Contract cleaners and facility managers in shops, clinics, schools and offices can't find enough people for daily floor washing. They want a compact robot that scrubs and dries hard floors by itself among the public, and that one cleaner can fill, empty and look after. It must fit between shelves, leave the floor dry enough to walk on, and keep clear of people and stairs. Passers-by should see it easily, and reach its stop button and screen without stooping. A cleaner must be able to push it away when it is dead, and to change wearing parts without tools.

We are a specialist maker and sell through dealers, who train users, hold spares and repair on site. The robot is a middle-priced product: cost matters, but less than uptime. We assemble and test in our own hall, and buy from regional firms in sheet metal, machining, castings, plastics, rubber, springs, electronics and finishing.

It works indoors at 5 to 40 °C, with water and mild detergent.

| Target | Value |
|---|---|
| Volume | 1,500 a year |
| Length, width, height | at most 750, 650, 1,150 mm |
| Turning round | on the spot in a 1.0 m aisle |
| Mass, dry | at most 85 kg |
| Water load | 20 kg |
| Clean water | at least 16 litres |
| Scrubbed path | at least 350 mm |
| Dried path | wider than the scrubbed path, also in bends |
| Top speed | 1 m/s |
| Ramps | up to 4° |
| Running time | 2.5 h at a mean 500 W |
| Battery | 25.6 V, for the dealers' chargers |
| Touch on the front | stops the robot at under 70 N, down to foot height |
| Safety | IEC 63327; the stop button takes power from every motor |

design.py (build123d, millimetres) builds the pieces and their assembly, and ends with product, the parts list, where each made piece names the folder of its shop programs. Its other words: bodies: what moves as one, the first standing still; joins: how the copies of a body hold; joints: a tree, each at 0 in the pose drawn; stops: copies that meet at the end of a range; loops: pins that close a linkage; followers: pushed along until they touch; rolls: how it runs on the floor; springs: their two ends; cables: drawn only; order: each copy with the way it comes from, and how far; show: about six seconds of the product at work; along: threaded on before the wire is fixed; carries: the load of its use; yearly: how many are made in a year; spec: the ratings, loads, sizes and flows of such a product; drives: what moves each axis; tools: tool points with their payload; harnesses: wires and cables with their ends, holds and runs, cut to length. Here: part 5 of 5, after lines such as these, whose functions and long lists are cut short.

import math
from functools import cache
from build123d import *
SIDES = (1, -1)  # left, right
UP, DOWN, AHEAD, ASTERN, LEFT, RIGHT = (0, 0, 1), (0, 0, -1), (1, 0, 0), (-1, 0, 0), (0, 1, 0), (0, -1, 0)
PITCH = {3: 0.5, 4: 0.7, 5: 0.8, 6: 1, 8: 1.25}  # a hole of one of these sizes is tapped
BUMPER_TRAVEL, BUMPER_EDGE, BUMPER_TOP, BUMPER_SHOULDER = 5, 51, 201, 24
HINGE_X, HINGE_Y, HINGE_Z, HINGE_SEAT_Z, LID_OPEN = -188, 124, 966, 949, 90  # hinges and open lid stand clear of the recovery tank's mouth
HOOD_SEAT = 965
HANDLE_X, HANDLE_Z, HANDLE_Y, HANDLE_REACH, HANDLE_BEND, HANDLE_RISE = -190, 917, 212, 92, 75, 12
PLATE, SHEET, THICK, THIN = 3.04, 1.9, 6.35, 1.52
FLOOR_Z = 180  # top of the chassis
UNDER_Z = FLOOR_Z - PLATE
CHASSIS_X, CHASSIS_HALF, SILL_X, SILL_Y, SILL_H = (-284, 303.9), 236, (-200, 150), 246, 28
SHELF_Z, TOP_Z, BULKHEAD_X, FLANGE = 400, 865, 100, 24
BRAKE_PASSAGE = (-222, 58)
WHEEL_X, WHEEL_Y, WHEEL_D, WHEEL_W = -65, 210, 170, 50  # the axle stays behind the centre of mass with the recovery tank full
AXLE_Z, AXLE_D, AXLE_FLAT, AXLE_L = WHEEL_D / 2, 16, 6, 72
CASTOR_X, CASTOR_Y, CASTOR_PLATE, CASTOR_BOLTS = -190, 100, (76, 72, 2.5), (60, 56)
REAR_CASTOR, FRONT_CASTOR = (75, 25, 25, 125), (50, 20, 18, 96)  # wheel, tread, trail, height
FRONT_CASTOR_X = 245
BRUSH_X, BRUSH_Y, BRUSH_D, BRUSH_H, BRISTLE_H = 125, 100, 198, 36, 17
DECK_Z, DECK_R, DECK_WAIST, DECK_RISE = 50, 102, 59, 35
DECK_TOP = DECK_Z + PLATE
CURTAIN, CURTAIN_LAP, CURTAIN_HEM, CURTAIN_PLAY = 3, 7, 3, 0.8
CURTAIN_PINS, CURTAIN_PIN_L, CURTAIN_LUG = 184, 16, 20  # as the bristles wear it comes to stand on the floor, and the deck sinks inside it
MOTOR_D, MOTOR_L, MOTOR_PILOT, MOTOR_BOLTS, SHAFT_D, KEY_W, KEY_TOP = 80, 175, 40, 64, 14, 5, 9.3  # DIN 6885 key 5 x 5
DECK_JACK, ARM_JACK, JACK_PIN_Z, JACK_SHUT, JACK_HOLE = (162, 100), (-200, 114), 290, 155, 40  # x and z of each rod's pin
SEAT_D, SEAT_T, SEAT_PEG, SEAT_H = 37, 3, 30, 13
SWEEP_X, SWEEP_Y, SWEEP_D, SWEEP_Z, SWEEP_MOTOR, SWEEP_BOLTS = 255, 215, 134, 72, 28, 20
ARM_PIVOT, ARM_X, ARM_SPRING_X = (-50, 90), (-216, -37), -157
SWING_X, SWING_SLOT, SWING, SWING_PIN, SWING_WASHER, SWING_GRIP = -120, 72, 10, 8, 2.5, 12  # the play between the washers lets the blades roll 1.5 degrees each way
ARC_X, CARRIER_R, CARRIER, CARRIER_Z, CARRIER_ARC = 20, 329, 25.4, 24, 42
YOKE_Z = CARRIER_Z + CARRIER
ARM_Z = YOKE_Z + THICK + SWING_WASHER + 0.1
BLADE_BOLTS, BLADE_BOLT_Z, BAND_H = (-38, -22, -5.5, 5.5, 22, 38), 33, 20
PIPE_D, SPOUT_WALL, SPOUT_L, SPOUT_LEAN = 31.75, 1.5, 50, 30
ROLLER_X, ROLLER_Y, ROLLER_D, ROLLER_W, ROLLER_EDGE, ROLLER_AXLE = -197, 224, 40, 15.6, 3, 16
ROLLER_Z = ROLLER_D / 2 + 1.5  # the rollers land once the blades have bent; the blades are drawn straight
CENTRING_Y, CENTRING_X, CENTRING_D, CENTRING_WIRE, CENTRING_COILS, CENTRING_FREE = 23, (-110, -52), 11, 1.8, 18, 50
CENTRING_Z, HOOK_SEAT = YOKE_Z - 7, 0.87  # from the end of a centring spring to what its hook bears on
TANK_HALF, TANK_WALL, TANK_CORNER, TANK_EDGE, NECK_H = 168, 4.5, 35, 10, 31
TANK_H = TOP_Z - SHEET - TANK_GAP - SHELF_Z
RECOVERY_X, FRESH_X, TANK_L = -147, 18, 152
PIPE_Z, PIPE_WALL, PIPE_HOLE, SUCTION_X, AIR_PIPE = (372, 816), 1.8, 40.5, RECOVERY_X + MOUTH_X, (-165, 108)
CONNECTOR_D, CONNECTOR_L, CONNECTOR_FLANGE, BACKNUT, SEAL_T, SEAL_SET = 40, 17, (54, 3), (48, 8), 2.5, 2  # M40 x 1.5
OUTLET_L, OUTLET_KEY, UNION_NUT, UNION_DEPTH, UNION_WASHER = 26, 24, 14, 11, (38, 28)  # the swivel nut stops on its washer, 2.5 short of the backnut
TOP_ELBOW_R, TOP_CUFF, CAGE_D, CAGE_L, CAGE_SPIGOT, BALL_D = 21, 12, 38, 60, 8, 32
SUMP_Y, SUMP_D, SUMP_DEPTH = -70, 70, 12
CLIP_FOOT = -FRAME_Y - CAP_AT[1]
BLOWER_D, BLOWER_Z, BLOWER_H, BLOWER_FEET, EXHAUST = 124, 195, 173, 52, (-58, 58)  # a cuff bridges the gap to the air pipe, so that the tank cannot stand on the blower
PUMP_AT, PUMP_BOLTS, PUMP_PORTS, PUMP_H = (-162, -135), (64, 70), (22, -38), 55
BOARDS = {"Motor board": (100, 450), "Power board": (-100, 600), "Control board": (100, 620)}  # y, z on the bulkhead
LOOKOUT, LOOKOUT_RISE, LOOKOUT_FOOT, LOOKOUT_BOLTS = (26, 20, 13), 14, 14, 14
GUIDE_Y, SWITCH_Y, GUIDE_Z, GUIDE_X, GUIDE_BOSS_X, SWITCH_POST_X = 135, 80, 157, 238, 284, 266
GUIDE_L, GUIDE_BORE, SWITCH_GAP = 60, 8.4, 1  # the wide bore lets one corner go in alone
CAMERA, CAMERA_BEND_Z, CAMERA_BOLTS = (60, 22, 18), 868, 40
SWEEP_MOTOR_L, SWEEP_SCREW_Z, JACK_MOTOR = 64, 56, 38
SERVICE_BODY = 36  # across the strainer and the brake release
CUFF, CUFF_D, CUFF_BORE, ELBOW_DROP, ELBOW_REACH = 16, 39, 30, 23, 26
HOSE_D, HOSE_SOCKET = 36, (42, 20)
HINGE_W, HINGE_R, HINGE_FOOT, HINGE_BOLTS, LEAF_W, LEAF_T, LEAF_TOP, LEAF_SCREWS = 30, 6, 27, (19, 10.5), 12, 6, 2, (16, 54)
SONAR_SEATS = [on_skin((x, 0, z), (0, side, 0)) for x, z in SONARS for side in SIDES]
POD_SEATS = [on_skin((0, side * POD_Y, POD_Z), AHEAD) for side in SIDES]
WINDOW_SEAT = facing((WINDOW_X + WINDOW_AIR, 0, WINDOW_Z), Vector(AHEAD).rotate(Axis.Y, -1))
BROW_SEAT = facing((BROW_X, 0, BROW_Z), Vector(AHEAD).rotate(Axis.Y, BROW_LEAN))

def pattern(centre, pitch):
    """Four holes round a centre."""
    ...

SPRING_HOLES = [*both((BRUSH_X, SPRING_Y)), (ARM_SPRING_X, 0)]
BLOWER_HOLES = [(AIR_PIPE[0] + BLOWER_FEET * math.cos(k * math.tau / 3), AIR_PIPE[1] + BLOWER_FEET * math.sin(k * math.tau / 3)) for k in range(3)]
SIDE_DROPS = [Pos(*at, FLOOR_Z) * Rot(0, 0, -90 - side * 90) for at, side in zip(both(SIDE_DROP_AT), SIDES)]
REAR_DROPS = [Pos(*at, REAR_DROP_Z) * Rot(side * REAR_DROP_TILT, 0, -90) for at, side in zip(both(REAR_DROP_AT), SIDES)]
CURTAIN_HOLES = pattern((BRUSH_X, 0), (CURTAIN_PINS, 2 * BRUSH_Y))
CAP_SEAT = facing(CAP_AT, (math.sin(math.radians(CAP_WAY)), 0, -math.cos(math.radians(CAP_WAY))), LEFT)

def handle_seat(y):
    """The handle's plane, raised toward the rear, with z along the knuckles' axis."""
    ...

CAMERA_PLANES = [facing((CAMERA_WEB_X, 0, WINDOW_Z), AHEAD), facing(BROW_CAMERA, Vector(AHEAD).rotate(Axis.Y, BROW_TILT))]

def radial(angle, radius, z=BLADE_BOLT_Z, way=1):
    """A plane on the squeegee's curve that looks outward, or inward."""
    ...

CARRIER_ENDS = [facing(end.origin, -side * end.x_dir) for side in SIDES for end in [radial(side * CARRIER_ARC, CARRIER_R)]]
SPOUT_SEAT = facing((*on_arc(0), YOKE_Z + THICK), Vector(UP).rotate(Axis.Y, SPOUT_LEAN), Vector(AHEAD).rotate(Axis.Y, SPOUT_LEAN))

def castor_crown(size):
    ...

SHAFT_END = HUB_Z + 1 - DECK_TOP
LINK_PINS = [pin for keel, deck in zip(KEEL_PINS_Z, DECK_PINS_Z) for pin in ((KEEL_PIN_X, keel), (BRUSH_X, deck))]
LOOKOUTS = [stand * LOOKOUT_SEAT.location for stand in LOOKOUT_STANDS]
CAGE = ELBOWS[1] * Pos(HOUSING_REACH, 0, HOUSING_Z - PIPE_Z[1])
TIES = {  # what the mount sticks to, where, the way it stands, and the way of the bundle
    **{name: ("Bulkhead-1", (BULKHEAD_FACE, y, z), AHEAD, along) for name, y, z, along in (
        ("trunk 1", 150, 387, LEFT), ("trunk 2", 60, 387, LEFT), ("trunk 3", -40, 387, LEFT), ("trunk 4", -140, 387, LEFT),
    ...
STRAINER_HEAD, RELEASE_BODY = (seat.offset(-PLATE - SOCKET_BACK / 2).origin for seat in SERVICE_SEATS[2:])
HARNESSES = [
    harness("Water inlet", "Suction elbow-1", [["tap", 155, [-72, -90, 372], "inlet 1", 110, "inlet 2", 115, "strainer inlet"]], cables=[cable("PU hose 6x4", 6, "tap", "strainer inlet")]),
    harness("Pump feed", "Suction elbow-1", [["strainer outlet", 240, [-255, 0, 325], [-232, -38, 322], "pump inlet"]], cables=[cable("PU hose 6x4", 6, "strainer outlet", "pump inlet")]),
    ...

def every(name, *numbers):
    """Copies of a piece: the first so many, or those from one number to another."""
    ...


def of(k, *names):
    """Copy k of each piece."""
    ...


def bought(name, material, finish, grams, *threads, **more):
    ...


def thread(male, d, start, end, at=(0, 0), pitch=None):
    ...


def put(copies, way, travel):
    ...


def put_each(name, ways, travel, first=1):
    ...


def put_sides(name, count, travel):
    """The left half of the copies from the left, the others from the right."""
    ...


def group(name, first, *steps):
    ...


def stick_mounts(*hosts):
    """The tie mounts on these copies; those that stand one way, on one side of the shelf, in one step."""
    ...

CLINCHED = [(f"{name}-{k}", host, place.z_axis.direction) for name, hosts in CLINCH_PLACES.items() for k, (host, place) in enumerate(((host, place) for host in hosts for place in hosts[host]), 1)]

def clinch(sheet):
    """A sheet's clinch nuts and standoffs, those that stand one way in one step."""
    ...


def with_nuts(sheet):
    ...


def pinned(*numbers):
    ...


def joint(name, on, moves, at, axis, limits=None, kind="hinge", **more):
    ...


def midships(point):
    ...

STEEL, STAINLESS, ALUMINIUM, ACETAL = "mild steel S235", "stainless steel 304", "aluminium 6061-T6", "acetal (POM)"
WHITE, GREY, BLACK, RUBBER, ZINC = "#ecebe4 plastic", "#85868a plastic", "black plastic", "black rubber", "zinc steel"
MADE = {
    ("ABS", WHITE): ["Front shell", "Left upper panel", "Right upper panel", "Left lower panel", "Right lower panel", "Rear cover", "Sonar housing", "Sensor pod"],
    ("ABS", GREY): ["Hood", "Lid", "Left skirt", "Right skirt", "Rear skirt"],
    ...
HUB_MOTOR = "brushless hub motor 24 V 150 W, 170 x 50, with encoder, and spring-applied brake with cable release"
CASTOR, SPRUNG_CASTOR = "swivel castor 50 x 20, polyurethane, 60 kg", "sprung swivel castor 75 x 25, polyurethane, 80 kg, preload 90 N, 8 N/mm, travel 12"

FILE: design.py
BRUSH_MOTOR, SWEEP_GEAR_MOTOR = "planetary gear motor 24 V 100 W 18:1, IP65", "planetary gear motor 24 V 5 W 51:1, 28 mm"
DISC_BRUSH = "disc scrubbing brush 200, nylon bristles, hexagon drive 35, with a pressed-in ring magnet of 50 N"
TWIN_SONAR, SINGLE_SONAR = [f"{eyes}-eye waterproof ultrasonic sensor 5 V 40 kHz with silicone mounting sleeve" for eyes in ("twin", "single")]
ACTUATOR = "linear actuator 24 V 500 N, stroke 50, self-locking, with adjustable end switches"
FLOAT_VALVE = "wet vacuum float shut-off, ball 32 in a cage, spigot 32"
PLUNGER_SWITCH, TORQUE_HINGE = "sealed panel plunger switch M12, opening contact, 6 mm overtravel", "friction torque hinge 2 N m with an end stop"
# Screws in metal go in with medium threadlocker, except those of the covers and those turned by hand
WET_FASTENERS = ["Hub screw", "Brush motor screw", "Tower screw", "Seat screw", "Curtain nut", "Side motor screw", "Blade bolt", "Roller bracket screw", "Roller nut", "Swing nut", "Pin clip"]  # A2 stainless
BOUGHT = {
    **{name: {"bought": size, **({"material": STAINLESS, "finish": "stainless steel"} if name in WET_FASTENERS else {})} for size, names in {
        "ISO4762 M8x16": ["Clamp screw"],
        "ISO4762 M8x25": ["Axle cap screw"],
        "ISO4762 M6x55": ["Handle screw"],
        "ISO4762 M4x8": ["Skirt screw", "Panel screw", "Rear cover screw", "Leaf screw"],
        "ISO4762 M4x10": ["Hood screw"],
        "ISO7380 M6x10": ["Castor screw", "Front castor screw", "Frame screw"],
        "ISO7380 M6x12": ["Hub screw"],
        "ISO7380 M5x6": ["Castor bracket screw", "Keel screw", "Stand screw", "Tower screw", "Holder screw", "Battery stop screw", "Ear screw", "Bumper bracket screw"],
        "ISO7380 M5x8": ["Buffer screw", "Side bracket screw"],
        "ISO7380 M5x10": ["Brush motor screw"],
        "ISO7380 M5x12": ["Roller bracket screw"],
        "ISO7380 M5x16": ["Seat screw"],
        "ISO7380 M5x45": ["Blade bolt"],
        "ISO7380 M4x6": ["Baffle screw", "Service bracket screw", "Pump screw", "Top plate screw", "Strap screw", "Hinge screw", "Sensor bracket screw"],
        "ISO7380 M4x8": ["Unit screw"],
        "ISO7380 M3x6": ["Board screw", "Drop sensor screw", "Front sensor screw", "Camera screw"],
        "ISO7380 M3x10": ["Scanner screw", "Side motor screw"],
        "TAPPING 4.2x13": ["Shell screw", "Rear skirt screw", "Camera bracket screw"],
        "TAPPING 4.2x22": ["Funnel screw"],
        "ISO7040 M6": ["Swing nut", "Roller nut", "Curtain nut"],
        "INSERT M6x12": ["Bumper insert"],
        "CLINCH M4": ["Clinch nut"],
        "CLINCH M6": ["Large clinch nut"],
        "STANDOFF M3x12": ["Board standoff"],
        "DIN6799 8": ["Pin clip"],
    }.items() for name in names},
    **{name: bought(f"ISO 7379 shoulder screw 8 x {length}, M6", "steel", "stainless steel", 8 + 0.4 * length, thread(True, 6, 0, -11)) for name, length in (("Swing bolt", SWING_GRIP), ("Curtain bolt", CURTAIN_PIN_L), ("Guide bolt", GUIDE_L))},
    **dict.fromkeys(["Lower link bush", "Upper link bush", "Arm bush"], bought("flanged polymer bush 10 x 12 x 7", ACETAL, "grey plastic", 0.6)),
    **dict.fromkeys(["Upper swing washer", "Lower swing washer"], bought("polymer thrust washer 8 x 24 x 2.5", ACETAL, "grey plastic", 1.5)),
    "Hub washer": bought("DIN 7349 thick washer M6", "steel", "stainless steel", 4.6),
    "Stay screw": bought("A2 stainless button head screw M5 x 10 to ISO 7380", "steel", "stainless steel", 2.2, thread(True, 5, 0, -10)),
    "End blade stud": bought("stainless button stud M4 x 7, neck 5 x 3, head 8", "steel", "stainless steel", 1.8, thread(True, 4, 0, -7)),
    "Roller axle": bought("stainless shouldered axle 8 x 16, M6 x 11 and M5 x 5", "steel", "stainless steel", 9.4, thread(True, 6, 0, -11), thread(True, 5, ROLLER_AXLE, ROLLER_AXLE + 5)),
    "Stay washer": bought("stainless sealing washer 5.3 x 15 with EPDM face", "steel", "stainless steel", 1.5),
    "Knuckle plug": bought("rubber blanking plug for hole 10.5", "rubber EPDM", "#cfcfcb plastic", 0.5),
    **{name: bought(f"grooved post for tension springs, M4 x {length}", "steel", "stainless steel", length / 4, thread(True, 4, 0, -5)) for name, length in (("Arm post", 25), ("Yoke post", 16))},
    "Squeegee knob": bought("DIN 464 knurled thumb screw M6 x 16", "steel", "stainless steel", 28, thread(True, 6, 0, -16)),
    "Side brush screw": bought("DIN 653 flat knurled thumb screw M3 x 8", "steel", "stainless steel", 2.7, thread(True, 3, 0, -8)),
    "Blade nut": bought("DIN 466 knurled nut M5", "steel", "stainless steel", 14, thread(False, 5, 0, 11.5)),
    "Roller hand nut": bought("flat knurled nut M5, 20 x 5", "steel", "stainless steel", 11.6, thread(False, 5, 0, 5)),
    "Panel nut": bought("panel nut M22 x 1", "PA6", BLACK, 1.5, thread(False, 22, 0, 4, pitch=1)),
    "Switch nut": bought("panel nut M12 x 1", "steel", ZINC, 2, thread(False, 12, 0, 3, pitch=1)),
    "Hood post": bought("hexagon standoff M4 x 100, male-female", "steel", ZINC, 42, thread(True, 4, 0, -6), thread(False, 4, HOOD_SEAT - TOP_Z, HOOD_SEAT - TOP_Z - 10)),
    "Actuator spacer": bought("nylon spacer sleeve 16 x 10.4 x 26", "PA6", BLACK, 3.5),
    "Arm spacer": bought("nylon spacer sleeve 16 x 10.4 x 4", "PA6", BLACK, 0.5),
    "Grommet": bought("rubber grommet 15 x 20 for 3 mm sheet", "rubber EPDM", RUBBER, 2),
    "Frame grommet": bought("rubber grommet 15 x 20 for 2 mm sheet", "rubber EPDM", RUBBER, 2),
    "Sealing grommet": bought("split cable entry grommet 6.5 x 20 for 2 mm sheet, IP54", "rubber EPDM", RUBBER, 3),
    "Peg grommet": bought("rubber grommet 11 x 15 for 2 mm sheet", "rubber EPDM", RUBBER, 1),
    "Foam pad": bought("self-adhesive EPDM foam pad 30 x 60 x 6", "foam", RUBBER, 1.5),
    "Thick foam pad": bought("self-adhesive EPDM foam pad 30 x 60 x 8", "foam", RUBBER, 2),
    "Tank pad": bought("self-adhesive EPDM foam pad 30 x 60 x 20", "foam", RUBBER, 5),
    "Tie mount": bought("self-adhesive stand-off cable tie mount 19 x 19 x 12", "PA6", BLACK, 2),
    "Wheel stator": bought(HUB_MOTOR, "steel", ZINC, 1600),
    "Wheel rotor": bought(HUB_MOTOR, "aluminium", "black paint", 1250),
    "Tyre": bought(HUB_MOTOR, "polyurethane", "dark grey plastic", 430),
    "Castor plate": bought(SPRUNG_CASTOR, "steel", ZINC, 330),
    "Castor fork": bought(SPRUNG_CASTOR, "steel", ZINC, 130),
    "Castor wheel": bought(SPRUNG_CASTOR, "polyurethane", "dark grey plastic", 120),
    "Front castor plate": bought(CASTOR, "steel", "black paint", 280),
    "Front castor fork": bought(CASTOR, "steel", "black paint", 90),
    "Front castor wheel": bought(CASTOR, "polyurethane", "dark grey plastic", 45),
    "Brush motor": bought(BRUSH_MOTOR, "aluminium", "black paint", 2200, *[thread(False, 5, 0, 10, at) for at in pattern((0, 0), [MOTOR_BOLTS / math.sqrt(2)] * 2)]),
    "Brush shaft": bought(BRUSH_MOTOR, "steel", "stainless steel", 80, thread(False, 6, SHAFT_END, SHAFT_END + 14)),
    "Disc brush": bought(DISC_BRUSH, "PP", BLACK, 520),
    "Brush magnet": bought(DISC_BRUSH, "magnet", "chrome", 10),
    "Side brush motor": bought(SWEEP_GEAR_MOTOR, "steel", "black paint", 170, *[thread(False, 3, 0, 6, (side * SWEEP_BOLTS / 2, 0)) for side in SIDES]),
    "Side brush shaft": bought(SWEEP_GEAR_MOTOR, "steel", "stainless steel", 7),

    "Side brush": bought("side brush 135, nylon bristles, bore 6, with a brass thread insert", "PA6", BLACK, 50, {"male": False, "d": 3, "pitch": PITCH[3], "from": [9.5, 0, SWEEP_SCREW_Z], "to": [3, 0, SWEEP_SCREW_Z]}),
    "Actuator": bought(ACTUATOR, "aluminium", "aluminium", 680),
    "Actuator rod": bought(ACTUATOR, "steel", "stainless steel", 120),
    "Blower": bought("brushless bypass vacuum blower 24 V 250 W 10 kPa", "aluminium", "black paint", 1500, *[thread(False, 5, 0, 8, (x - AIR_PIPE[0], y - AIR_PIPE[1])) for x, y in BLOWER_HOLES]),
    "Blower buffer": bought("rubber buffer 18 x 15, M5 male-female", "rubber NR", RUBBER, 9, thread(False, 5, 0, 6), thread(True, 5, BLOWER_Z - FLOOR_Z, BLOWER_Z - FLOOR_Z + 7)),
    "Silencer": bought("foam exhaust silencer tube 42 x 32", "foam", RUBBER, 12),
    "Hose cuff": bought("push-on vacuum hose cuff 32", "rubber EPDM", RUBBER, 16),
    "Suction cuff": bought("vacuum hose cuff, push-on 32, screw socket for hose 36", "rubber EPDM", RUBBER, 20),
    "Suction elbow": bought("vacuum hose elbow, push-on 32, screw socket for hose 36", "rubber EPDM", RUBBER, 45),
    "Pipe elbow": bought("push-on elbow 32, 90 degrees", "rubber EPDM", RUBBER, 35),
    "Tank connector": bought("flanged tank connector M40 x 1.5, solvent socket 32", "PVC", "grey plastic", 17, thread(True, CONNECTOR_D, -SEAL_SET - TANK_WALL, -CONNECTOR_L, pitch=1.5)),
    "Drain connector": bought("flanged tank outlet M40 x 1.5 x 26, flat sealing end, hexagon bore 24", "PVC", "grey plastic", 35, thread(True, CONNECTOR_D, -SEAL_SET - TANK_WALL, -OUTLET_L, pitch=1.5)),
    "Union washer": bought("flat seal 28 x 38 x 2.5", "rubber EPDM", RUBBER, 1.5),
    "Backnut": bought("backnut M40 x 1.5", "PVC", "grey plastic", 8, thread(False, CONNECTOR_D, 0, BACKNUT[1], pitch=1.5)),
    "Pipe seal": bought("flat seal 40 x 54 x 2.5", "rubber EPDM", RUBBER, 3),
    "Port seal": bought("tank grommet seal 17 x 23", "rubber EPDM", RUBBER, 3),
    "Funnel gasket": bought("tank grommet seal 76 x 88", "rubber EPDM", RUBBER, 20),
    "Float cage": bought(FLOAT_VALVE, "ABS", "white plastic", 14),
    "Float ball": bought(FLOAT_VALVE, "PP", "white plastic", 9),
    "Air filter": bought("foam filter sleeve 44 x 31 x 37", "foam", "yellow plastic", 2),
    "Filter plug": bought("flanged rubber plug for bore 54", "rubber EPDM", RUBBER, 14),
    "Pump": bought("diaphragm water pump 24 V 15 W 1 l/min", "PP", BLACK, 520, *[thread(False, 10, PUMP_H, PUMP_H - 12, (0, y), 1) for y in PUMP_PORTS]),
    "Strainer": bought("panel water strainer M22, 80 mesh, self-closing, push-in 6", "PP", "white plastic", 40, thread(True, 22, 0, 14, pitch=1)),
    "Pump inlet": bought("push-in fitting M10 x 1 to 6", "brass", "chrome", 16, thread(True, 10, 0, -12, pitch=1)),
    "Water valve": bought("solenoid water valve 24 V 5 W, M10 x 1 to push-in 6", "PA6", BLACK, 90, thread(True, 10, 0, -12, pitch=1)),
    "Water elbow": bought("push-in elbow nozzle M5 to 6, jet 0.7, with check valve", "brass", "chrome", 8, thread(True, 5, 0, -4)),
    "Water tee": bought("push-in tee nozzle M5 to 6, jet 0.7, with check valve", "brass", "chrome", 11, thread(True, 5, 0, -4)),
    "Tap": bought("push-fit tank tap 17 to push-in 6", "PP", "white plastic", 18),
    "Drain barb": bought("elbow hose barb 25 with swivel nut M40 x 1.5", "PP", BLACK, 38, thread(False, CONNECTOR_D, UNION_DEPTH, 0, pitch=1.5)),
    "Drain hose": bought("corrugated drain hose 29 x 25 with plain cuffs, least bend radius 50", "rubber EPDM", RUBBER, 150, flexible=True),
    "Hose clamp": bought("stepless ear clamp 29", "steel", "stainless steel", 5),
    "Drain cap": bought("drain hose stopper 25", "rubber EPDM", RUBBER, 30),
    "Hose clip": bought("pipe clip 30 with M4 stud", "PA6", BLACK, 4, {"male": True, "d": 4, "pitch": PITCH[4], "from": [CLIP_FOOT, 0, 0], "to": [CLIP_FOOT + 5, 0, 0]}),
    "Float switch": bought("side-mount reed float switch, push-fit 17", "PP", "white plastic", 20),
    "Battery": bought("LiFePO4 battery pack 25.6 V 50 Ah with protection circuit, thermistor, 50 A main fuse, 15 A charge fuse and terminated CAN", "ABS", BLACK, 11500),
    "Main switch": bought("key battery isolator switch 48 V 100 A", "PA6", "#c0281e plastic", 80, thread(True, 22, 0, 14, pitch=1)),
    "Charge socket": bought("panel charging socket 29 V 15 A", "PA6", BLACK, 30, thread(True, 22, 0, -14, pitch=1)),
    "Brake release": bought("panel brake release control M22, quarter turn, for two Bowden cables, with a positively opening contact 30 V 3 A", "PA6", "#e0b020 plastic", 80, thread(True, 22, 0, 14, pitch=1)),
    "Wheel driver": bought("dual hub motor servo driver 24 V 2 x 15 A, CAN, with brake outputs and a 24 V safe-torque-off input", "aluminium", "black paint", 430),
    "Computer": bought("fanless navigation computer 12 to 36 V 25 W", "aluminium", "aluminium", 850),
    "Speaker": bought("boxed loudspeaker 4 ohm 3 W", "ABS", BLACK, 55),
    "Aerial": bought("self-adhesive LTE and WLAN aerial", "ABS", BLACK, 30),
    "Laser scanner": bought("planar laser scanner 5 V 3 W, 25 m, USB", "ABS", BLACK, 190),
    "Depth camera": bought("USB depth camera 5 V 2 W", "aluminium", "black paint", 55, *[thread(False, 3, 0, 6, (side * CAMERA_BOLTS / 2, 0)) for side in SIDES]),
    "Drop sensor": bought("infrared drop sensor 5 V, open collector, low over a floor", "ABS", BLACK, 6),
    "Front drop sensor": bought("infrared time-of-flight drop sensor 5 V, 2 m, 3 degree beam, 100 Hz, open collector, low over a floor", "ABS", BLACK, 8, *[thread(False, 3, 0, 6, (side * LOOKOUT_BOLTS / 2, 0)) for side in SIDES]),
    "Sonar": bought(TWIN_SONAR, "ABS", "#c9c9c4 plastic", 16),
    "Sonar sleeve": bought(TWIN_SONAR, "silicone", "#c9c9c4 plastic", 1),
    "Front sonar": bought(SINGLE_SONAR, "ABS", "#c9c9c4 plastic", 10),
    "Front sonar sleeve": bought(SINGLE_SONAR, "silicone", "#c9c9c4 plastic", 1),
    "Bumper switch": bought(PLUNGER_SWITCH, "PA6", BLACK, 35, thread(True, 12, 0, 16, pitch=1)),
    "Switch plunger": bought(PLUNGER_SWITCH, "steel", "stainless steel", 7),
    "Light strip": bought("blue LED light strip 12 V 6 W in a PVC sleeve", "PVC", "#12a5ff plastic", 45),
    "Touch screen": bought("7 inch touch screen 5 V 4 W, USB-C", "glass", "#1b1c20 plastic", 260),
    "Stop button": bought("emergency stop button 22 mm, two opening contacts, IP65", "PA6", "#d8261c plastic", 45, thread(True, 22, 0, -14, pitch=1)),
    "Start button": bought("flat push button 22 mm, one closing contact, IP65", "PA6", "#b9b9b6 plastic", 30, thread(True, 22, 0, -14, pitch=1)),
    "Hinge base": bought(TORQUE_HINGE, "zinc", ZINC, 42),
    "Hinge leaf": bought(TORQUE_HINGE, "zinc", ZINC, 45, *[thread(False, 4, LEAF_TOP, LEAF_TOP - LEAF_T, (x, 0)) for x in LEAF_SCREWS]),
}

HANDS = {1: "left", 2: "right"}
BODIES = {
    "frame": ["Chassis-1"],
    **{f"{hand} {name}": of(k, *pieces) for k, hand in HANDS.items() for name, pieces in {
        "wheel": ["Wheel rotor", "Tyre"],
        "castor": ["Castor fork"],
        "castor wheel": ["Castor wheel"],
        "brush": ["Brush shaft", "Brush hub", "Hub washer", "Hub screw", "Disc brush", "Brush magnet"],
        "side brush": ["Side brush shaft", "Side brush", "Side brush screw"],
        "roller": ["Roller"],
        "plunger": ["Switch plunger"],
    }.items()},
    "front castor": ["Front castor fork-1"],
    "front castor wheel": ["Front castor wheel-1"],
    "lower link": ["Deck link-1", *every("Lower link bush", 4)],
    "upper link": ["Deck link-2", *every("Upper link bush", 4)],
    "deck": [
        *of(1, "Deck", "Deck tower", "Water elbow", "Water tee"), *every("Curtain bolt", 4), *every("Curtain nut", 4), *every("Tower screw", 4), *every("Brush motor", 2), *every("Brush motor screw", 8),
        *every("Spring seat", 4, 5), *every("Seat screw", 4, 5), *[copy for k in (2, 4, 8) for copy in of(k, "Pivot pin", "Pin clip")],
    ],
    "curtain": ["Splash curtain-1"],
    "deck actuator": ["Actuator-1"],
    "deck rod": ["Actuator rod-1"],
    "arm": [
        *of(1, "Squeegee arm", "Arm spring"), *of(6, "Spring seat", "Seat screw"), *of(9, "Pivot pin", "Pin clip"),
        *[copy for k in HANDS for copy in of(k, "Arm bush", "Arm spacer", "Swing bolt", "Upper swing washer", "Lower swing washer", "Swing nut", "Arm post")],
    ],
    "squeegee actuator": ["Actuator-2"],
    "squeegee rod": ["Actuator rod-2"],
    "squeegee": [
        *of(1, "Yoke", "Spout", "Suction cuff", "Squeegee carrier", "Front blade", "Rear blade", "Front band", "Rear band", "Left roller bracket", "Right roller bracket"),
        *every("End blade", 2), *every("End blade stud", 4), *every("Yoke post", 2), *every("Squeegee knob", 2),
        *every("Blade bolt", 6), *every("Blade nut", 6), *every("Roller bracket screw", 4), *every("Roller axle", 2), *every("Roller nut", 2), *every("Roller hand nut", 2),
    ],
    "bumper": [*of(1, "Bumper", "Light strip", "Diffuser"), *every("Bumper insert", 2), *every("Guide bolt", 2)],
    "lid": [*of(1, "Lid", "Stop button", "Start button", "Touch screen"), *every("Hinge leaf", 2), *every("Leaf screw", 4), *every("Panel nut", 3, 4), *every("Tie mount", len(TIES) - 1, len(TIES))],
}

JOINS = [
    *[[a, b, "weld"] for a in of(1, "Shelf", "Bulkhead", "Frame brace") for b in of(1, "Left upright", "Right upright")],
    ["Shelf-1", "Bulkhead-1", "weld"],
    ["Nose keel-1", "Chassis-1", "weld"],
    ["Spout-1", "Yoke-1", "weld"],
    *[["Handle-1", knuckle, "weld"] for knuckle in every("Knuckle", 2)],
    *[[bush, f"Deck link-{k}", "press"] for k, name in enumerate(("Lower link bush", "Upper link bush"), 1) for bush in every(name, 4)],
    *[[bush, "Squeegee arm-1", "press"] for bush in every("Arm bush", 2)],
    *[[insert, "Bumper-1", "press"] for insert in every("Bumper insert", 2)],
    *[[*of(k, *pair), "press"] for k in HANDS for pair in (("Guide bush", "Bumper bracket"), ("Front sonar sleeve", "Sensor pod"), ("Pipe elbow", "Standpipe"))],
    *[[*of(k, "Standpipe", "Tank connector"), "glue"] for k in HANDS],
    *[[plug, f"Knuckle-{k}", "press"] for k in HANDS for plug in every("Knuckle plug", 2 * k - 1, 2 * k)],
    *[[ring, seat, "press"] for k, cover in enumerate(of(1, "Left upper panel", "Right upper panel", *["Front shell"] * 2), 1) for ring in every("Sonar sleeve", 2 * k - 1, 2 * k) for seat in (cover, f"Sonar housing-{k}")],
    *[[seal, vessel, "press"] for seal, vessel in zip(every("Port seal", 3), of(1, "Recovery tank", "Fresh tank", "Fresh tank"))],
    *[[fitting, seal, "press"] for fitting, seal in zip((*every("Float switch", 2), "Tap-1"), every("Port seal", 3))],
    *[[*pair, "press"] for pair in (
        of(1, "Suction cuff", "Spout"), of(1, "Suction elbow", "Standpipe"), of(1, "Silencer", "Blower"), of(1, "Drain cap", "Drain hose"),
        ("Hose cuff-1", "Standpipe-2"), of(1, "Hose cuff", "Blower"), ("Filter housing-1", "Pipe elbow-2"), of(1, "Air filter", "Float cage"), of(1, "Filter plug", "Filter housing"),
        of(1, "Funnel gasket", "Fresh tank"),
    )],
    ["Hose clamp-1", "Drain hose-1", "crimp"],
    ["Drain hose-1", "Drain barb-1", "press"],
    *[[*of(k, "Brush magnet", piece), how] for k in HANDS for piece, how in (("Brush hub", "magnet"), ("Disc brush", "press"))],
    *[[*of(1, *pair), "glue"] for pair in (
        ("Left corner pad", "Left skirt"), ("Right corner pad", "Right skirt"), ("Light strip", "Bumper"), ("Diffuser", "Light strip"), ("Badge", "Front shell"),
        ("Camera window", "Hood"), ("Touch screen", "Lid"), ("Aerial", "Top plate"), ("Lid gasket", "Recovery lid"), ("Float cage", "Filter housing"), ("Brow window", "Hood"),
    )],
    *[[ring, "Front shell-1", "press"] for ring in every("Front sonar sleeve", 2)],
    *[[grommet, f"{hand.title()} lower panel-1", "press"] for k, hand in HANDS.items() for grommet in every("Peg grommet", 3 * k - 2, 3 * k)],
    *[[nut, host, "press"] for nut, host, _ in CLINCHED],
    *[[pad, host, "glue"] for host, pads in (("Battery holder-1", every("Foam pad", 2)), ("Top plate-1", every("Tank pad", 3)), ("Bulkhead-1", every("Thick foam pad", 2))) for pad in pads],
    *[[f"Tie mount-{k}", host, "glue"] for k, (host, *_) in enumerate(TIES.values(), 1)],
    ["Basket-1", "Basket rest-1", "rests"],
    ["Filler cap-1", "Funnel-1", "rests"],
    ["Lid gasket-1", "Recovery tank-1", "rests"],  # drawn loose; at work the vacuum squeezes it by a quarter or more
]


def castor_joints(name, x, y, size):
    wheel, _, trail, height = size
    return [joint(f"{name} swivel", "frame", name, (x, y, height + castor_crown(size)), UP), joint(f"{name} wheel", name, f"{name} wheel", (x - trail, y, wheel / 2), LEFT)]


def side_joints(k, side):
    hand = HANDS[k]
    return [
        joint(f"{hand} wheel", "frame", f"{hand} wheel", (WHEEL_X, side * WHEEL_Y, AXLE_Z), LEFT),
        *castor_joints(f"{hand} castor", CASTOR_X, side * CASTOR_Y, REAR_CASTOR),
        joint(f"{hand} brush", "deck", f"{hand} brush", (BRUSH_X, side * BRUSH_Y, DECK_TOP), (0, 0, -side)),
        joint(f"{hand} side brush", "frame", f"{hand} side brush", (SWEEP_X, side * SWEEP_Y, SWEEP_Z), (0, 0, -side)),
        joint(f"{hand} roller", "squeegee", f"{hand} roller", (ROLLER_X, side * (ROLLER_Y + ROLLER_W / 2), ROLLER_Z), LEFT),
        joint(f"{hand} plunger", "frame", f"{hand} plunger", (GUIDE_X, side * SWITCH_Y, GUIDE_Z), ASTERN, (0, BUMPER_TRAVEL - SWITCH_GAP), "slide"),
    ]


def lift_joints(name, jack):
    return [
        joint(f"{name} actuator", "frame", f"{name} actuator", (jack[0], 0, JACK_PIN_Z), LEFT),
        joint(f"{name} lift", f"{name} actuator", f"{name} rod", midships(jack), UP, (0, JACK_PIN_Z - JACK_SHUT - jack[1]), "slide"),
    ]


def brake_cable(side):
    """A Bowden cable from the brake release to a hub motor's axle."""
    x, y = BRAKE_PASSAGE
    inboard = [((x + 3, y, FLOOR_Z), DOWN), ((-195, 53, 150), AHEAD)] if side > 0 else [((x - 3, y, FLOOR_Z), DOWN), ((-224, 0, 158), RIGHT), ((-195, -53, 152), AHEAD)]
    way = [
        (RELEASE_BODY + (6, 6 * side, -SERVICE_BODY / 2), DOWN), *inboard,
        ((-135, side * 52, 145), AHEAD), ((WHEEL_X - 5.5, side * (WHEEL_Y - AXLE_L), AXLE_Z), (0, side, 0)),
    ]
    return {"d": 4, "finish": BLACK, "through": [["frame", list(at), list(along)] for at, along in way]}


JOINTS = [
    *lift_joints("deck", DECK_JACK),
    joint("lower link", "frame", "lower link", midships(LINK_PINS[0]), RIGHT),
    joint("upper link", "frame", "upper link", midships(LINK_PINS[2]), RIGHT),
    joint("deck", "lower link", "deck", midships(LINK_PINS[1]), LEFT),
    joint("curtain", "deck", "curtain", (*CURTAIN_HOLES[0], DECK_TOP), UP, (0, CURTAIN_PIN_L - CURTAIN), "slide", holds_by="load"),
    *lift_joints("squeegee", ARM_JACK),
    joint("arm", "frame", "arm", midships(ARM_PIVOT), LEFT),
    joint("squeegee swing", "arm", "squeegee", (SWING_X, 0, YOKE_Z), UP, (-SWING, SWING)),
    joint("bumper", "frame", "bumper", (GUIDE_X, GUIDE_Y, GUIDE_Z), ASTERN, (0, BUMPER_TRAVEL), "slide"),
    joint("lid", "frame", "lid", (HINGE_X, HINGE_Y, HINGE_Z), RIGHT, (0, LID_OPEN), holds_by=of(1, "Hinge base", "Hinge leaf")),
    *castor_joints("front castor", FRONT_CASTOR_X, 0, FRONT_CASTOR),
    *[one for k, side in zip(HANDS, SIDES) for one in side_joints(k, side)],
]

BLADE_WAYS = [radial(angle, CARRIER_R).z_dir for angle in BLADE_BOLTS]


def sonar_steps(k):
    way = SONAR_SEATS[k - 1].z_dir
    return [put(f"Sonar housing-{k}", way, 20), put([f"Sonar-{k}", *every("Sonar sleeve", 2 * k - 1, 2 * k)], -way, 20)]


RUNNING_GEAR = [
    *clinch("Chassis-1"),
    with_nuts("Nose keel-1"),
    put("@Nose keel-1 with nuts", DOWN, 20),
    put(every("Grommet", 5), UP, 10),
    *put_each("Grommet", (LEFT, RIGHT), 10, 6),
    *stick_mounts("Chassis-1"),
    put(every("Axle clamp", 2), DOWN, 40),
    put(every("Clamp screw", 4), UP, 25),
    *[put(of(k, "Wheel stator", "Wheel rotor", "Tyre"), DOWN, 100) for k in HANDS],
    put(every("Axle cap", 2), DOWN, 90),
    put(every("Axle cap screw", 4), DOWN, 30),
    put(every("Service bracket", 2), UP, 30),
    put(every("Service bracket screw", 4), UP, 15),
    *[{"put": [copy], "path": [[34, 0, 0], [0, 0, 100]]} for copy in of(1, "Main switch", "Brake release", "Strainer")],
    put(of(1, "Panel nut", "Charge socket") + every("Panel nut", 5, 6), ASTERN, 50),
    {"put": ["Panel nut-2"], "path": [[30, 0, 0], [0, 0, 140]]},
    group("blower", "Blower-1", put(every("Blower buffer", 3), DOWN, 15), put("Silencer-1", DOWN, 110), put("Hose cuff-1", UP, 25)),
    put("@blower", UP, 170),
    put(every("Buffer screw", 3), DOWN, 15),
    *[step for bracket in every("Castor bracket", 2) for step in (with_nuts(bracket), put(f"@{bracket} with nuts", DOWN, 40))],
    put(every("Castor bracket screw", 8), DOWN, 15),
    put(of(1, "Front castor plate", "Front castor fork", "Front castor wheel"), DOWN, 30),
    put(every("Front castor screw", 4), DOWN, 15),
    put("Exhaust baffle-1", DOWN, 20),
    put(every("Baffle screw", 2), DOWN, 12),
]
CLEANING_GEAR = [
    put(of(1, "Left keel", "Right keel") + every("Spring seat", 3), DOWN, 40),
    put(every("Keel screw", 4) + every("Seat screw", 3), DOWN, 20),
    put(every("Actuator stand", 4), UP, 30),
    put(every("Stand screw", 8), UP, 15),
    *[step for k, name in ((2, "Upper link"), (1, "Lower link")) for step in (group(name, f"Deck link-{k}", *put_sides(f"{name} bush", 4, 12)), put(f"@{name}", DOWN, 180))],
    *pinned(1, 3),
    group(
        "deck", "Deck-1", put("Splash curtain-1", UP, 60), put(["Deck tower-1", "Water elbow-1", "Water tee-1", *every("Spring seat", 4, 5)], UP, 20),
        put(every("Curtain bolt", 4), UP, 20), put(every("Tower screw", 4) + every("Curtain nut", 4), DOWN, 15), put(every("Seat screw", 4, 5), UP, 25), put(every("Deck spring", 2), UP, 25),
    ),
    put("@deck", DOWN, 180),
    *pinned(2, 4),
    group(
        "blades", "Squeegee carrier-1", put("Front blade-1", AHEAD, 40), put("Front band-1", AHEAD, 40), put("Rear blade-1", ASTERN, 40), put("Rear band-1", ASTERN, 40),
        *[put(copies, seat.z_dir, 25) for k, seat in enumerate(CARRIER_ENDS, 1) for copies in (f"End blade-{k}", every("End blade stud", 2 * k - 1, 2 * k))],
        *put_each("Blade bolt", [-way for way in BLADE_WAYS], 50), *put_each("Blade nut", BLADE_WAYS, 20), put(of(1, "Left roller bracket", "Right roller bracket"), UP, 60),
        put(every("Roller bracket screw", 4), UP, 20), *put_sides("Roller axle", 2, 20), *put_each("Roller nut", (RIGHT, LEFT), 12), *put_sides("Roller", 2, 30), *put_sides("Roller hand nut", 2, 12),
    ),
    group(
        "squeegee", "Yoke-1", put("Spout-1", UP, 20), put("Suction cuff-1", SPOUT_SEAT.z_dir, 25), put(every("Upper swing washer", 2), UP, 10), put("Squeegee arm-1", UP, 30),
        put(every("Lower swing washer", 2), DOWN, 10), put(every("Swing bolt", 2) + every("Arm post", 2) + every("Yoke post", 2), DOWN, 30), put([*every("Swing nut", 2), "Spring seat-6"], UP, 25),
        put("Seat screw-6", UP, 25), put("Arm spring-1", UP, 70), put(every("Centring spring", 2), DOWN, 20), *put_sides("Arm bush", 2, 12), put("@blades", DOWN, 30), put(every("Squeegee knob", 2), UP, 25),
    ),
    put("@squeegee", DOWN, 180),
    *pinned(5),
    *[put(of(k, "Actuator", "Actuator rod"), UP, 220) for k in HANDS],
    put(every("Actuator spacer", 4), UP, 30),
    *put_sides("Arm spacer", 2, 8),
    *pinned(6, 7, 8, 9),
    *[put(of(k, "Castor plate", "Castor fork", "Castor wheel"), DOWN, 30) for k in HANDS],
    put(every("Castor screw", 8), DOWN, 15),
    *[put(of(k, "Brush motor", "Brush shaft"), UP, 170) for k in HANDS],
    put(every("Brush motor screw", 8), DOWN, 15),
    *[put(every(name, 2), DOWN, 50) for name in ("Brush hub", "Hub washer", "Hub screw")],
    *[put(of(k, "Disc brush", "Brush magnet"), DOWN, 50) for k in HANDS],
    *[step for k, hand in HANDS.items() for step in (
        group(f"{hand} side drive", f"Side brush bracket-{k}", put(of(k, "Side brush motor", "Side brush shaft"), UP, 30), put(every("Side motor screw", 2 * k - 1, 2 * k), DOWN, 12)),
        put(f"@{hand} side drive", AHEAD, 80),
    )],
    put(every("Side bracket screw", 4), DOWN, 12),
    put(every("Side brush", 2), DOWN, 25),
    put(every("Side brush screw", 2), AHEAD, 12),
]
FRAME_SHEETS = {"Bulkhead-1": AHEAD, "Left upright-1": LEFT, "Right upright-1": RIGHT}
FRAME_AND_ELECTRICS = [
    group("battery holder", "Battery holder-1", put(every("Foam pad", 2), DOWN, 190)),
    *[step for (k, hand), way in zip(HANDS.items(), [place.z_axis.direction for place in LOOKOUTS]) for step in (
        group(f"{hand} drop sensor", f"Drop sensor bracket-{k}", put(f"Front drop sensor-{k}", way, 10), put(every("Front sensor screw", 2 * k - 1, 2 * k), -way, 12)),
        put(f"@{hand} drop sensor", UP, 30),
    )],
    put(every("Sensor bracket screw", 4), UP, 15),
    put(["Battery-1", "Battery stop-1", "Pump-1", "Laser scanner-1", *every("Drop sensor", len(SIDE_DROPS))], UP, 200),
    put("@battery holder", UP, 190),
    put(of(1, "Pump inlet", "Water valve"), UP, 190),
    put(every("Holder screw", 2) + every("Battery stop screw", 2) + every("Pump screw", 4) + every("Scanner screw", 2) + every("Drop sensor screw", 2 * len(SIDE_DROPS)), UP, 200),
    *[put(copies, place.z_axis.direction, 30) for k, place in enumerate(REAR_DROPS, len(SIDE_DROPS) + 1) for copies in (f"Drop sensor-{k}", every("Drop sensor screw", 2 * k - 1, 2 * k))],
    *[with_nuts(sheet) for sheet in FRAME_SHEETS],
    group(
        "frame", "Shelf-1", *clinch("Shelf-1"), *[put(f"@{sheet} with nuts", way, 30) for sheet, way in FRAME_SHEETS.items()],
        put("Frame brace-1", DOWN, 140), *stick_mounts("Shelf-1", *FRAME_SHEETS), put(every("Thick foam pad", 2), ASTERN, 20),
    ),
    put("@frame", UP, 220),
    put(every("Frame screw", 6), UP, 15),
    {"put": every("Frame screw", 7, 8), "path": [[0, 0, 140], [250, 0, 0]]},
    put(every("Frame grommet", 2) + of(1, "Wheel driver", "Computer", "Speaker"), AHEAD, 30),
    put(of(1, *BOARDS), AHEAD, 30),
    put(every("Board screw", 12) + every("Unit screw", 6), AHEAD, 15),
]
EARS = of(1, "Left handle ear", "Right handle ear")
TANKS = [
    *[group(f"standpipe {k}", f"Standpipe-{k}", put(f"Tank connector-{k}", DOWN, 50), put(f"Pipe seal-{k}", DOWN, 50)) for k in HANDS],
    group("drain port", "Drain connector-1", put("Pipe seal-3", DOWN, 35)),
    group("air intake", "Filter housing-1", put(of(1, "Float cage", "Float ball"), DOWN, 25)),
    group(
        "recovery tank", "Recovery tank-1", {"put": ["@drain port"], "path": [[0, 0, 60], [0, -SUMP_Y, 0], [0, 0, 470]]},
        {"put": ["@standpipe 2"], "path": [[0, 0, 42], [25, -50, 0], [0, 0, 480]]}, put("@standpipe 1", UP, 520), put(every("Backnut", 3), DOWN, 40),
        {"put": ["Pipe stay-1"], "path": [[0, 0, 37], [43, -50, 0], [0, 0, 70]]}, {"put": ["Basket rest-1"], "path": [[0, 0, 37], [-22, 30, 0], [0, 0, 70]]},
        *[put(every(name, *numbers), way, 15) for numbers, way in (((1, 2), ASTERN), ((3, 4), AHEAD)) for name in ("Stay washer", "Stay screw")],
        put("Port seal-1", LEFT, 12), put("Float switch-1", LEFT, 65), {"put": ["Pipe elbow-2"], "path": [[0, 0, TOP_CUFF + 1], [20, -50, 0], [0, 0, 70]]},
        {"put": ["@air intake"], "path": [list(CAGE.x_axis.direction * (TOP_CUFF + 1)), [0, 0, 130]]}, put(of(1, "Pipe elbow", "Air filter"), UP, 90), put("Filter plug-1", UP, 40),
    ),
    group("fresh tank", "Fresh tank-1", *put_each("Port seal", (LEFT, DOWN), 12, 2), put("Tap-1", DOWN, 15), put("Float switch-2", LEFT, 65), put("Funnel gasket-1", UP, 12)),
    put("@recovery tank", UP, 520),
    put("@fresh tank", UP, 520),
    group("drain elbow", "Drain barb-1", put("Union washer-1", UP, 15)),
    {"put": ["@drain elbow"], "path": [[0, 0, -UNION_DEPTH], [0, -66, 0], [-200, 0, 0]]},
    {"put": ["Suction elbow-1"], "path": [[0, 0, -CUFF - 1], [-150, 0, 0]]},
    *[group(f"{ear} with nuts", ear, *clinch(ear), *stick_mounts(ear)) for ear in EARS],
    group(
        "top plate", "Top plate-1", *clinch("Top plate-1"), *[put(f"@{ear} with nuts", UP, 15) for ear in EARS], put(["Aerial-1", *every("Hood post", 4)], UP, 15), *stick_mounts("Top plate-1"),
        put("Funnel-1", UP, 30), put(every("Ear screw", 6) + every("Funnel screw", 4) + every("Tank pad", 3), DOWN, 30),
    ),
    put("@top plate", UP, 60),
    *put_sides("Top plate screw", 4, 12),
    put("Sealing grommet-1", UP, 10),
    group("tank lid", "Recovery lid-1", put("Lid gasket-1", DOWN, 25)),
    put("Filler cap-1", UP, 110),
    put("Basket-1", UP, 220),
    put("@tank lid", UP, 130),
    put("Hose clip-1", RIGHT, 12),
]
COVERS = [
    *put_sides("Peg grommet", 6, 10),
    put("Left skirt-1", LEFT, 280),
    put("Right skirt-1", RIGHT, 280),
    *put_sides("Skirt screw", 6, 45),
    put("Left corner pad-1", LEFT, 45),
    put("Right corner pad-1", RIGHT, 45),
    *[group(
        f"{hand} guide", f"Bumper bracket-{k}", put(f"Guide bush-{k}", ASTERN, 40), put(of(k, "Bumper switch", "Switch plunger"), ASTERN, 40),
        put(f"Switch nut-{k}", AHEAD, 35), put(f"Guide bolt-{k}", ASTERN, 80), put(f"Bumper spring-{k}", AHEAD, 60),
    ) for k, hand in HANDS.items()],
    group("bumper", "Bumper-1", put(every("Bumper insert", 2), ASTERN, 20), put("Light strip-1", AHEAD, 120), put("Diffuser-1", AHEAD, 120), put("@left guide", ASTERN, 20), put("@right guide", ASTERN, 20)),
    put("@bumper", AHEAD, 180),
    put(every("Bumper bracket screw", 4), UP, 12),
    group(
        "front shell", "Front shell-1", put(every("Shell strap", 4), ASTERN, 20), put(every("Shell screw", 4), ASTERN, 20), put("Badge-1", AHEAD, 10), *sonar_steps(3), *sonar_steps(4),
        *put_each("Sensor pod", [seat.z_dir for seat in POD_SEATS], 20), *[put(of(k, "Front sonar", "Front sonar sleeve"), -seat.z_dir, 25) for k, seat in enumerate(POD_SEATS, 1)],
    ),
    put("@front shell", AHEAD, 300),
    *put_sides("Strap screw", 4, 12),
    group("rear cover", "Rear cover-1", put("Rear skirt-1", AHEAD, 20), put(every("Rear skirt screw", 2), AHEAD, 20)),
    put("@rear cover", ASTERN, 80),
    put(every("Rear cover screw", 6), ASTERN, 55),
    put("Drain cap-1", RIGHT, 40),
    {"put": ["Drain hose-1"], "in_place": "threaded"},
    {"put": ["Hose clamp-1"], "along": "Drain hose-1"},  # closed from the right, while that side is open
    *[step for (k, hand), way in zip(HANDS.items(), (LEFT, RIGHT)) for step in (
        put(f"{hand.title()} lower panel-1", way, 160), group(f"{hand} panel", f"{hand.title()} upper panel-1", *sonar_steps(k)), put(f"@{hand} panel", way, 160),
    )],
    *put_sides("Panel screw", 12, 60),
    group("cameras", "Camera bracket-1", *put_each("Depth camera", [plane.z_dir for plane in CAMERA_PLANES], 10), *[put(every("Camera screw", 2 * k - 1, 2 * k), -plane.z_dir, 12) for k, plane in enumerate(CAMERA_PLANES, 1)]),
    group("hood", "Hood-1", put("Brow window-1", -BROW_SEAT.z_dir, 15), put("Camera window-1", -WINDOW_SEAT.z_dir, 15), put("@cameras", ASTERN, 40), put(every("Camera bracket screw", 2), DOWN, 20)),
    put("@hood", UP, 340),
    put(every("Hood screw", 4), UP, 40),
    *put_sides("Collar", 2, 45),
    group("handle", "Handle-1", put(every("Knuckle", 2), handle_seat(HANDLE_Y).x_dir, 15)),
    put("@handle", ASTERN, 80),
    *put_sides("Handle screw", 4, 80),
    *put_sides("Knuckle plug", 4, 12),
    *[put(of(k, "Hinge base", "Hinge leaf"), UP, 60) for k in HANDS],
    put(every("Hinge screw", 4), UP, 60),
    group("lid", "Lid-1", put(of(1, "Stop button", "Start button", "Touch screen"), UP, 50), put(every("Panel nut", 3, 4), DOWN, 40), *stick_mounts("Touch screen-1")),
    put("@lid", UP, 60),
    put(every("Leaf screw", 4), UP, 30),
]

WORK = {"left brush": 2040, "right brush": 2040, "left side brush": 1320, "right side brush": 1320}
RAISED = {"deck lift": DECK_RISE, "squeegee lift": JACK_PIN_Z - JACK_SHUT - ARM_JACK[1]}

product = {
    "name": "Autonomous floor scrubber-dryer",
    "yearly": 1500,
    "pieces": {**{name: {"folder": name.lower().replace(" ", "_"), "material": material, "finish": finish} for (material, finish), names in MADE.items() for name in names}, **BOUGHT},
    "bodies": BODIES,
    "joins": JOINS,
    "joints": JOINTS,
    "loops": [{"between": pair, "at": midships(pin), "axis": LEFT} for pair, pin in ((["upper link", "deck"], LINK_PINS[3]), (["deck rod", "deck"], DECK_JACK), (["squeegee rod", "arm"], ARM_JACK))],
    "stops": [
        *[{"joint": "squeegee swing", "at": side * SWING, "between": ["Yoke-1", "Swing bolt-2"]} for side in SIDES],
        {"joint": "bumper", "at": 0, "between": ["Guide bolt-1", "Guide bush-1"]},
        {"joint": "bumper", "at": BUMPER_TRAVEL, "between": ["Bumper-1", "Chassis-1"]},
        {"joint": "curtain", "at": 0, "between": ["Splash curtain-1", "Deck-1"]},
        {"joint": "curtain", "at": CURTAIN_PIN_L - CURTAIN, "between": ["Splash curtain-1", "Curtain bolt-1"]},
        {"joint": "lid", "at": 0, "between": ["Lid-1", "Hood-1"]},
    ],
    "followers": [{"joint": f"{hand} plunger", "between": [f"Switch plunger-{k}", "Bumper-1"], "toward": -1} for k, hand in HANDS.items()],
    "springs": [
        *[{"copy": f"Deck spring-{k}", "from": ["deck", [*at, DECK_TOP + SEAT_T]], "to": ["frame", [*at, UNDER_Z - SEAT_T]]} for k, at in zip(HANDS, SPRING_HOLES)],
        {"copy": "Arm spring-1", "from": ["arm", [ARM_SPRING_X, 0, ARM_Z + PLATE + SEAT_T]], "to": ["frame", [ARM_SPRING_X, 0, UNDER_Z - SEAT_T]]},
        *[{"copy": f"Centring spring-{k}", "from": ["squeegee", [CENTRING_X[0] + HOOK_SEAT, side * CENTRING_Y, CENTRING_Z]], "to": ["arm", [CENTRING_X[1] - HOOK_SEAT, side * CENTRING_Y, CENTRING_Z]]} for k, side in zip(HANDS, SIDES)],
        *[{"copy": f"Bumper spring-{k}", "from": ["frame", [GUIDE_X, side * GUIDE_Y, GUIDE_Z]], "to": ["bumper", [GUIDE_BOSS_X, side * GUIDE_Y, GUIDE_Z]]} for k, side in zip(HANDS, SIDES)],
    ],
    "drives": [
        *[{"joint": f"{hand} wheel", "by": of(k, "Wheel stator", "Wheel rotor"), "rated": 9, "peak": 15, "speed": 675, "brake": True} for k, hand in HANDS.items()],
        *[{"joint": f"{hand} brush", "by": of(k, "Brush motor", "Brush shaft"), "rated": 4.5, "peak": 9, "speed": 1020} for k, hand in HANDS.items()],
        *[{"joint": f"{hand} side brush", "by": of(k, "Side brush motor", "Side brush shaft"), "rated": 0.3, "peak": 0.9, "speed": 660} for k, hand in HANDS.items()],
        *[{"joint": name, "by": of(k, "Actuator", "Actuator rod"), "rated": 500, "peak": 600, "speed": 10, "brake": True} for k, name in enumerate(RAISED, 1)],
    ],
    "tools": [{"on": "Fresh tank-1", "at": [FRESH_X, 0, SHELF_Z + TANK_H / 2], "payload_kg": 20}],  # the payload is the water
    "rolls": {
        "along": AHEAD,
        "wheels": [["front castor wheel", "Front castor wheel-1"], *[[f"{hand} {name}", f"{piece}-{k}"] for k, hand in HANDS.items() for name, piece in (("wheel", "Tyre"), ("castor wheel", "Castor wheel"))]],
    },
    "cables": [
        {"d": HOSE_D, "finish": RUBBER, "through": [  # a bought corrugated hose of bore 32, screwed into the sockets of its cuff and elbow
            ["squeegee", list(SPOUT_SEAT.offset(SPOUT_L + HOSE_SOCKET[1]).origin), list(SPOUT_SEAT.z_dir)],
            ["frame", [CHASSIS_X[0] + 26, 0, FLOOR_Z], UP],
            ["frame", [SUCTION_X - ELBOW_REACH - CUFF, 0, PIPE_Z[0] - ELBOW_DROP], AHEAD],
        ]},
        *[brake_cable(side) for side in SIDES],
    ],
    "harnesses": HARNESSES,
    "order": [{"put": ["Chassis-1"]}, *RUNNING_GEAR, *CLEANING_GEAR, *FRAME_AND_ELECTRICS, *TANKS, *COVERS],
    "show": [
        {"light": True, "seconds": 0.3},
        {"move": {"roll": 700, **WORK, "squeegee swing": SWING}, "seconds": 2, "steady": True},
        {"move": {**RAISED, "squeegee swing": 0, "lid": LID_OPEN}, "seconds": 3.5},
    ],
    "carries": [{"on": ["Fresh tank-1"], "newtons": 200}, {"on": ["Recovery tank-1"], "newtons": 180}],
    "spec": {
        "size": [660, 560, 1010],
        "grams": 75000,
        "volts": 25.6,
        "watts": 500,
        "run_hours": 2.5,
        "flows": [{"of": "water", "bar": 0.1, "in": [SUCTION_X - ELBOW_REACH + 3, 0, PIPE_Z[0] - ELBOW_DROP], "out": list(CAP_SEAT.offset(-CUFF).origin)}],
    },
}
